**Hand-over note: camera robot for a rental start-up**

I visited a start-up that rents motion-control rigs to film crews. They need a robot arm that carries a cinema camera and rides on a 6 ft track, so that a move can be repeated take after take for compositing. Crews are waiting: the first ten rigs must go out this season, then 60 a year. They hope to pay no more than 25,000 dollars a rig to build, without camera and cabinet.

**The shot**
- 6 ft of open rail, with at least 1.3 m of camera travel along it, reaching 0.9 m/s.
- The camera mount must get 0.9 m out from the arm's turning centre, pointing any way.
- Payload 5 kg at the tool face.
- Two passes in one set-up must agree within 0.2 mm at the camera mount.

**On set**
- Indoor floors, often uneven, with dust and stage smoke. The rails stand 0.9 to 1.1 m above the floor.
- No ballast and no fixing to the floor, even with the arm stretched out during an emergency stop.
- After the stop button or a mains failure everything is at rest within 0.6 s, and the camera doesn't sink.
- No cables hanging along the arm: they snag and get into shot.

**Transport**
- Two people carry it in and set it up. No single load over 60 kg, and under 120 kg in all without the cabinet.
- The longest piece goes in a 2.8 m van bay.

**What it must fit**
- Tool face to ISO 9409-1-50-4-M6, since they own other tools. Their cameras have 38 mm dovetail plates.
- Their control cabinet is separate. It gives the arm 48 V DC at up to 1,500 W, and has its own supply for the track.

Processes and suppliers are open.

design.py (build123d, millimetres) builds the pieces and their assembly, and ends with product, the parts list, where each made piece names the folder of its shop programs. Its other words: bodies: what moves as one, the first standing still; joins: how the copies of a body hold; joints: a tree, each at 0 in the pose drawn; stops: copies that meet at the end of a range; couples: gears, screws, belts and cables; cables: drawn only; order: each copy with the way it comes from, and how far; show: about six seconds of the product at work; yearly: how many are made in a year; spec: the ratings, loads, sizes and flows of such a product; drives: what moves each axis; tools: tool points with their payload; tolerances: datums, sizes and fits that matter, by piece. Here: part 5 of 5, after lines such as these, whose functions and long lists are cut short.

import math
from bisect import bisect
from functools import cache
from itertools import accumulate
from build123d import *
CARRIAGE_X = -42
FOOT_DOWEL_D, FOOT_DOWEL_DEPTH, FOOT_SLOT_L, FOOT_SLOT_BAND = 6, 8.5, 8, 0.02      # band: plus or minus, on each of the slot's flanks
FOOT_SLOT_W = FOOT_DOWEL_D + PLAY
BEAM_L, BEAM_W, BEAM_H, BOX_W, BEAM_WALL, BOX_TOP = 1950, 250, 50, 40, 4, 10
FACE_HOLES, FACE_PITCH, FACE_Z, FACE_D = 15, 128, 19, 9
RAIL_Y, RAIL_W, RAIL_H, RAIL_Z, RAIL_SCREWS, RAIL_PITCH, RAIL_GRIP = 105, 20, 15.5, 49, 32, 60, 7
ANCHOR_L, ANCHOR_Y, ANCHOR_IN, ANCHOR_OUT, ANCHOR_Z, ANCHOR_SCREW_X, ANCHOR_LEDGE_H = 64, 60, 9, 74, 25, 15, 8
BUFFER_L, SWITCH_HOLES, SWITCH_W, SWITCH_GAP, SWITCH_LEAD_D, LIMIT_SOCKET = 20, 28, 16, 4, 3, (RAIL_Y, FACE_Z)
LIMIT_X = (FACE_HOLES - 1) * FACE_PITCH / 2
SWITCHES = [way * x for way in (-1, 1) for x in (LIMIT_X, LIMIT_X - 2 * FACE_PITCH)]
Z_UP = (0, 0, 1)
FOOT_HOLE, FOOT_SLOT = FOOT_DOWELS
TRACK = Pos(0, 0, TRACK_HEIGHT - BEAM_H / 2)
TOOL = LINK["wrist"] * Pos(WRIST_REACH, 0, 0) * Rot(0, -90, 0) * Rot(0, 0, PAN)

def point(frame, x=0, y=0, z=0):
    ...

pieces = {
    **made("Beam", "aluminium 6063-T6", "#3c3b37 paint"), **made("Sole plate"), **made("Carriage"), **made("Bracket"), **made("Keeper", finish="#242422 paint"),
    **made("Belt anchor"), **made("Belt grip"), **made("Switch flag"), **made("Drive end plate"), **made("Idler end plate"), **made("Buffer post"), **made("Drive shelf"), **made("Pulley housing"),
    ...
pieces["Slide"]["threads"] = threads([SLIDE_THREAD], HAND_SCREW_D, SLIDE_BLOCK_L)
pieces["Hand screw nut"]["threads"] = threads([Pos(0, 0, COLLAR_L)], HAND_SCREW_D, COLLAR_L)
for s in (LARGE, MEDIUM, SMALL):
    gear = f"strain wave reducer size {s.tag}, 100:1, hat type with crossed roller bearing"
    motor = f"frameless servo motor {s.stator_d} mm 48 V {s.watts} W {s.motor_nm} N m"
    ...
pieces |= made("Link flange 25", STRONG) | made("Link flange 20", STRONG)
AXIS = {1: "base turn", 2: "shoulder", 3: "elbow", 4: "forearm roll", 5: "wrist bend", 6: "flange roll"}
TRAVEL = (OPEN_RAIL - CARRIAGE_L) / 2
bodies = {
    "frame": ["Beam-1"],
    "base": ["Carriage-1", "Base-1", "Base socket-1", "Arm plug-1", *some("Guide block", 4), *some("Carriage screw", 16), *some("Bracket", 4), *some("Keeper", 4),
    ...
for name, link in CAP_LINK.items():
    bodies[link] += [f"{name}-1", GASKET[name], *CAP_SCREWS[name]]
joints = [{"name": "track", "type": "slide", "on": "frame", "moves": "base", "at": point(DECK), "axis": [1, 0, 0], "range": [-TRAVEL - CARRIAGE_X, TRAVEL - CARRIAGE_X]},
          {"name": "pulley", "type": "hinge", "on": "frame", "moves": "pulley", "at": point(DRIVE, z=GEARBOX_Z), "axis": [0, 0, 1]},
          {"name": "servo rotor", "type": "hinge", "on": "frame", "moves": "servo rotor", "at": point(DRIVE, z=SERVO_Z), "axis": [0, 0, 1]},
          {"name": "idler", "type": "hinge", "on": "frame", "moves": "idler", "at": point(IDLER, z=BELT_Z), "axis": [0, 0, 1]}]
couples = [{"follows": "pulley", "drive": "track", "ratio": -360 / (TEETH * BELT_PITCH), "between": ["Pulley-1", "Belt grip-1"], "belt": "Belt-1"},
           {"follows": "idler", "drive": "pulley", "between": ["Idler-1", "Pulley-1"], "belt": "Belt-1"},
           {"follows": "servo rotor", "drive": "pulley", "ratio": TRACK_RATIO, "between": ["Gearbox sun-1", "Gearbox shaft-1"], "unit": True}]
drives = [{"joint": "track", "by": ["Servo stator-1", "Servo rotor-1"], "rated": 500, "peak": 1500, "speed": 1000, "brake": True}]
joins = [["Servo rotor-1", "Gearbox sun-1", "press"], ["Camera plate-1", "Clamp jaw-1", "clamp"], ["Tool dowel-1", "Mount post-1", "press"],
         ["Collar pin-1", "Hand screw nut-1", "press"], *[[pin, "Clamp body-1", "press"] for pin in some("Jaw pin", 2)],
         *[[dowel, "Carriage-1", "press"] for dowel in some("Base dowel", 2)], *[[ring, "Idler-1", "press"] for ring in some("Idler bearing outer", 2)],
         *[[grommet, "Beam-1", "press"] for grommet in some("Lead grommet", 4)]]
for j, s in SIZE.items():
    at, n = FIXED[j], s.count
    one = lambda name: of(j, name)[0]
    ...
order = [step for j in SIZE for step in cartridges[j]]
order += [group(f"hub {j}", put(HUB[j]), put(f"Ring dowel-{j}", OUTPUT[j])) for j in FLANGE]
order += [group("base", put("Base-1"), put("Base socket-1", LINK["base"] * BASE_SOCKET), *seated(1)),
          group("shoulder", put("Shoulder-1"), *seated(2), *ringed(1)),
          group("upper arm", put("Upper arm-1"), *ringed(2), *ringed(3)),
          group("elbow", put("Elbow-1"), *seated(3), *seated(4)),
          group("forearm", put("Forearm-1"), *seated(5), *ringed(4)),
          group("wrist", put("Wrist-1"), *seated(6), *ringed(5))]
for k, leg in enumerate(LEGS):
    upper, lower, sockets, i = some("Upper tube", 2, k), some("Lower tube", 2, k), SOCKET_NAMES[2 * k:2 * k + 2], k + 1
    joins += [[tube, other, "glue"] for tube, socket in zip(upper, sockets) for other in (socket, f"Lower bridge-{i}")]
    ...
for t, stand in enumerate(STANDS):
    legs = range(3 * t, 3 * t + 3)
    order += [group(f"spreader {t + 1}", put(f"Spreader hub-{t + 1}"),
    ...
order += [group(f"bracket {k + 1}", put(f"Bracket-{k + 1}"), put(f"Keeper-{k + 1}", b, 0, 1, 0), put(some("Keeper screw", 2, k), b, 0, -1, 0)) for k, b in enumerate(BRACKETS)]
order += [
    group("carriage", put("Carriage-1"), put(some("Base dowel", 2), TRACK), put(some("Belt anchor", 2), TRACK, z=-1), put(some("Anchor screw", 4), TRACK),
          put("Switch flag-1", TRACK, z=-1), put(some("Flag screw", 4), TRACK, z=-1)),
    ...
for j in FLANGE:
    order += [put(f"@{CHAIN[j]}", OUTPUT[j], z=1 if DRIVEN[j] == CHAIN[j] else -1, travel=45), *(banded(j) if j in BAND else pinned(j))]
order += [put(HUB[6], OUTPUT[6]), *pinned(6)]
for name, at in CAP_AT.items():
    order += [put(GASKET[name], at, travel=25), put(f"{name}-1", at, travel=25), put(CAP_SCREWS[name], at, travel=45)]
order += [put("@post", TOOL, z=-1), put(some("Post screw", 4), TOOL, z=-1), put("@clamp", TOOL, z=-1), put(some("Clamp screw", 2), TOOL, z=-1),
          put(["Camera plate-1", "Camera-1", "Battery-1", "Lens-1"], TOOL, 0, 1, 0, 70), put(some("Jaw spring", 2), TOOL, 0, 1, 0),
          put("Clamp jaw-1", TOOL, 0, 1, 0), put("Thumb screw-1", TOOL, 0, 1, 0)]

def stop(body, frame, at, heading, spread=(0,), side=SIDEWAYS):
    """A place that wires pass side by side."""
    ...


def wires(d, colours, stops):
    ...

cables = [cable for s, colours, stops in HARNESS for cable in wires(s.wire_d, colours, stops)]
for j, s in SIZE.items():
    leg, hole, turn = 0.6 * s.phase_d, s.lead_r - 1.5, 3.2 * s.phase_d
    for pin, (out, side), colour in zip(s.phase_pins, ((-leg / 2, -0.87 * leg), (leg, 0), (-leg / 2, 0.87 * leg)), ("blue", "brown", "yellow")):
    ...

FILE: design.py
for x, (side, up) in zip(SWITCHES, ((1, -1), (-1, -1), (-1, 1), (1, 1))):
    apart, wall, floor = SWITCH_LEAD_D / 2 + 0.2, BEAM_W / 2 - BOX_W + BEAM_WALL, BEAM_WALL + SWITCH_LEAD_D / 2 + 0.5
    lane = RAIL_Y + side * apart
    on_floor = [(x + 70, lane, floor), (LIMIT_X, lane, floor)] * (x < 0)
    cables += wires(SWITCH_LEAD_D, ["black"], [*[stop("frame", TRACK, (x, y, FACE_Z), (0, 1, 0), side=Z_UP) for y in (ANCHOR_Y + SWITCH_W / 2, wall + 1)],
                                               *[stop("frame", TRACK, at, (1, 0, 0)) for at in [(x + lane - wall - 1, lane, FACE_Z), *on_floor, (BEAM_L / 2 - 2, lane, FACE_Z + up * apart)]]])
SHOT = [(1.2, -440, 15, 34, -24, 3, -5, -5), (1.3, -160, 55, 58, -46, 12, -11, 30), (1.1, 220, 68, 22, -22, -1, 6, 82), (1.1, 520, 80, -12, 14, 0, 2, 120), (1.6, 0, 0, 0, 0, 0, 0, 0)]
product = {
    "name": "EVO camera robot on a 6 ft track",
    "yearly": 60,
    "pieces": pieces, "bodies": bodies, "joins": joins, "joints": joints, "couples": couples, "drives": drives, "cables": cables, "order": order,
    "stops": [{"joint": "track", "at": TRAVEL - CARRIAGE_X, "between": ["Belt anchor-2", "Buffer-1"]}, {"joint": "track", "at": -TRAVEL - CARRIAGE_X, "between": ["Belt anchor-1", "Buffer-2"]}],
    "tolerances": {"Base": {"datums": [point(FOOT_HOLE, y=FOOT_DOWEL_D), point(FOOT_HOLE, z=FOOT_DOWEL_DEPTH / 2), point(FOOT_SLOT, y=FOOT_SLOT_W / 2, z=FOOT_DOWEL_DEPTH / 2)],
                            "features": [{"at": point(FOOT_SLOT, y=side * FOOT_SLOT_W / 2, z=FOOT_DOWEL_DEPTH / 2), "place": FOOT_SLOT_BAND} for side in (-1, 1)]}},
    "tools": [{"on": "Tool flange-1", "at": point(TOOL), "payload_kg": 5}],
    "show": [{"move": dict(zip(("track", *AXIS.values()), keyframe)), "seconds": seconds} for seconds, *keyframe in SHOT],
    "spec": {"grams": 96000, "volts": 48, "watts": 1500},
}
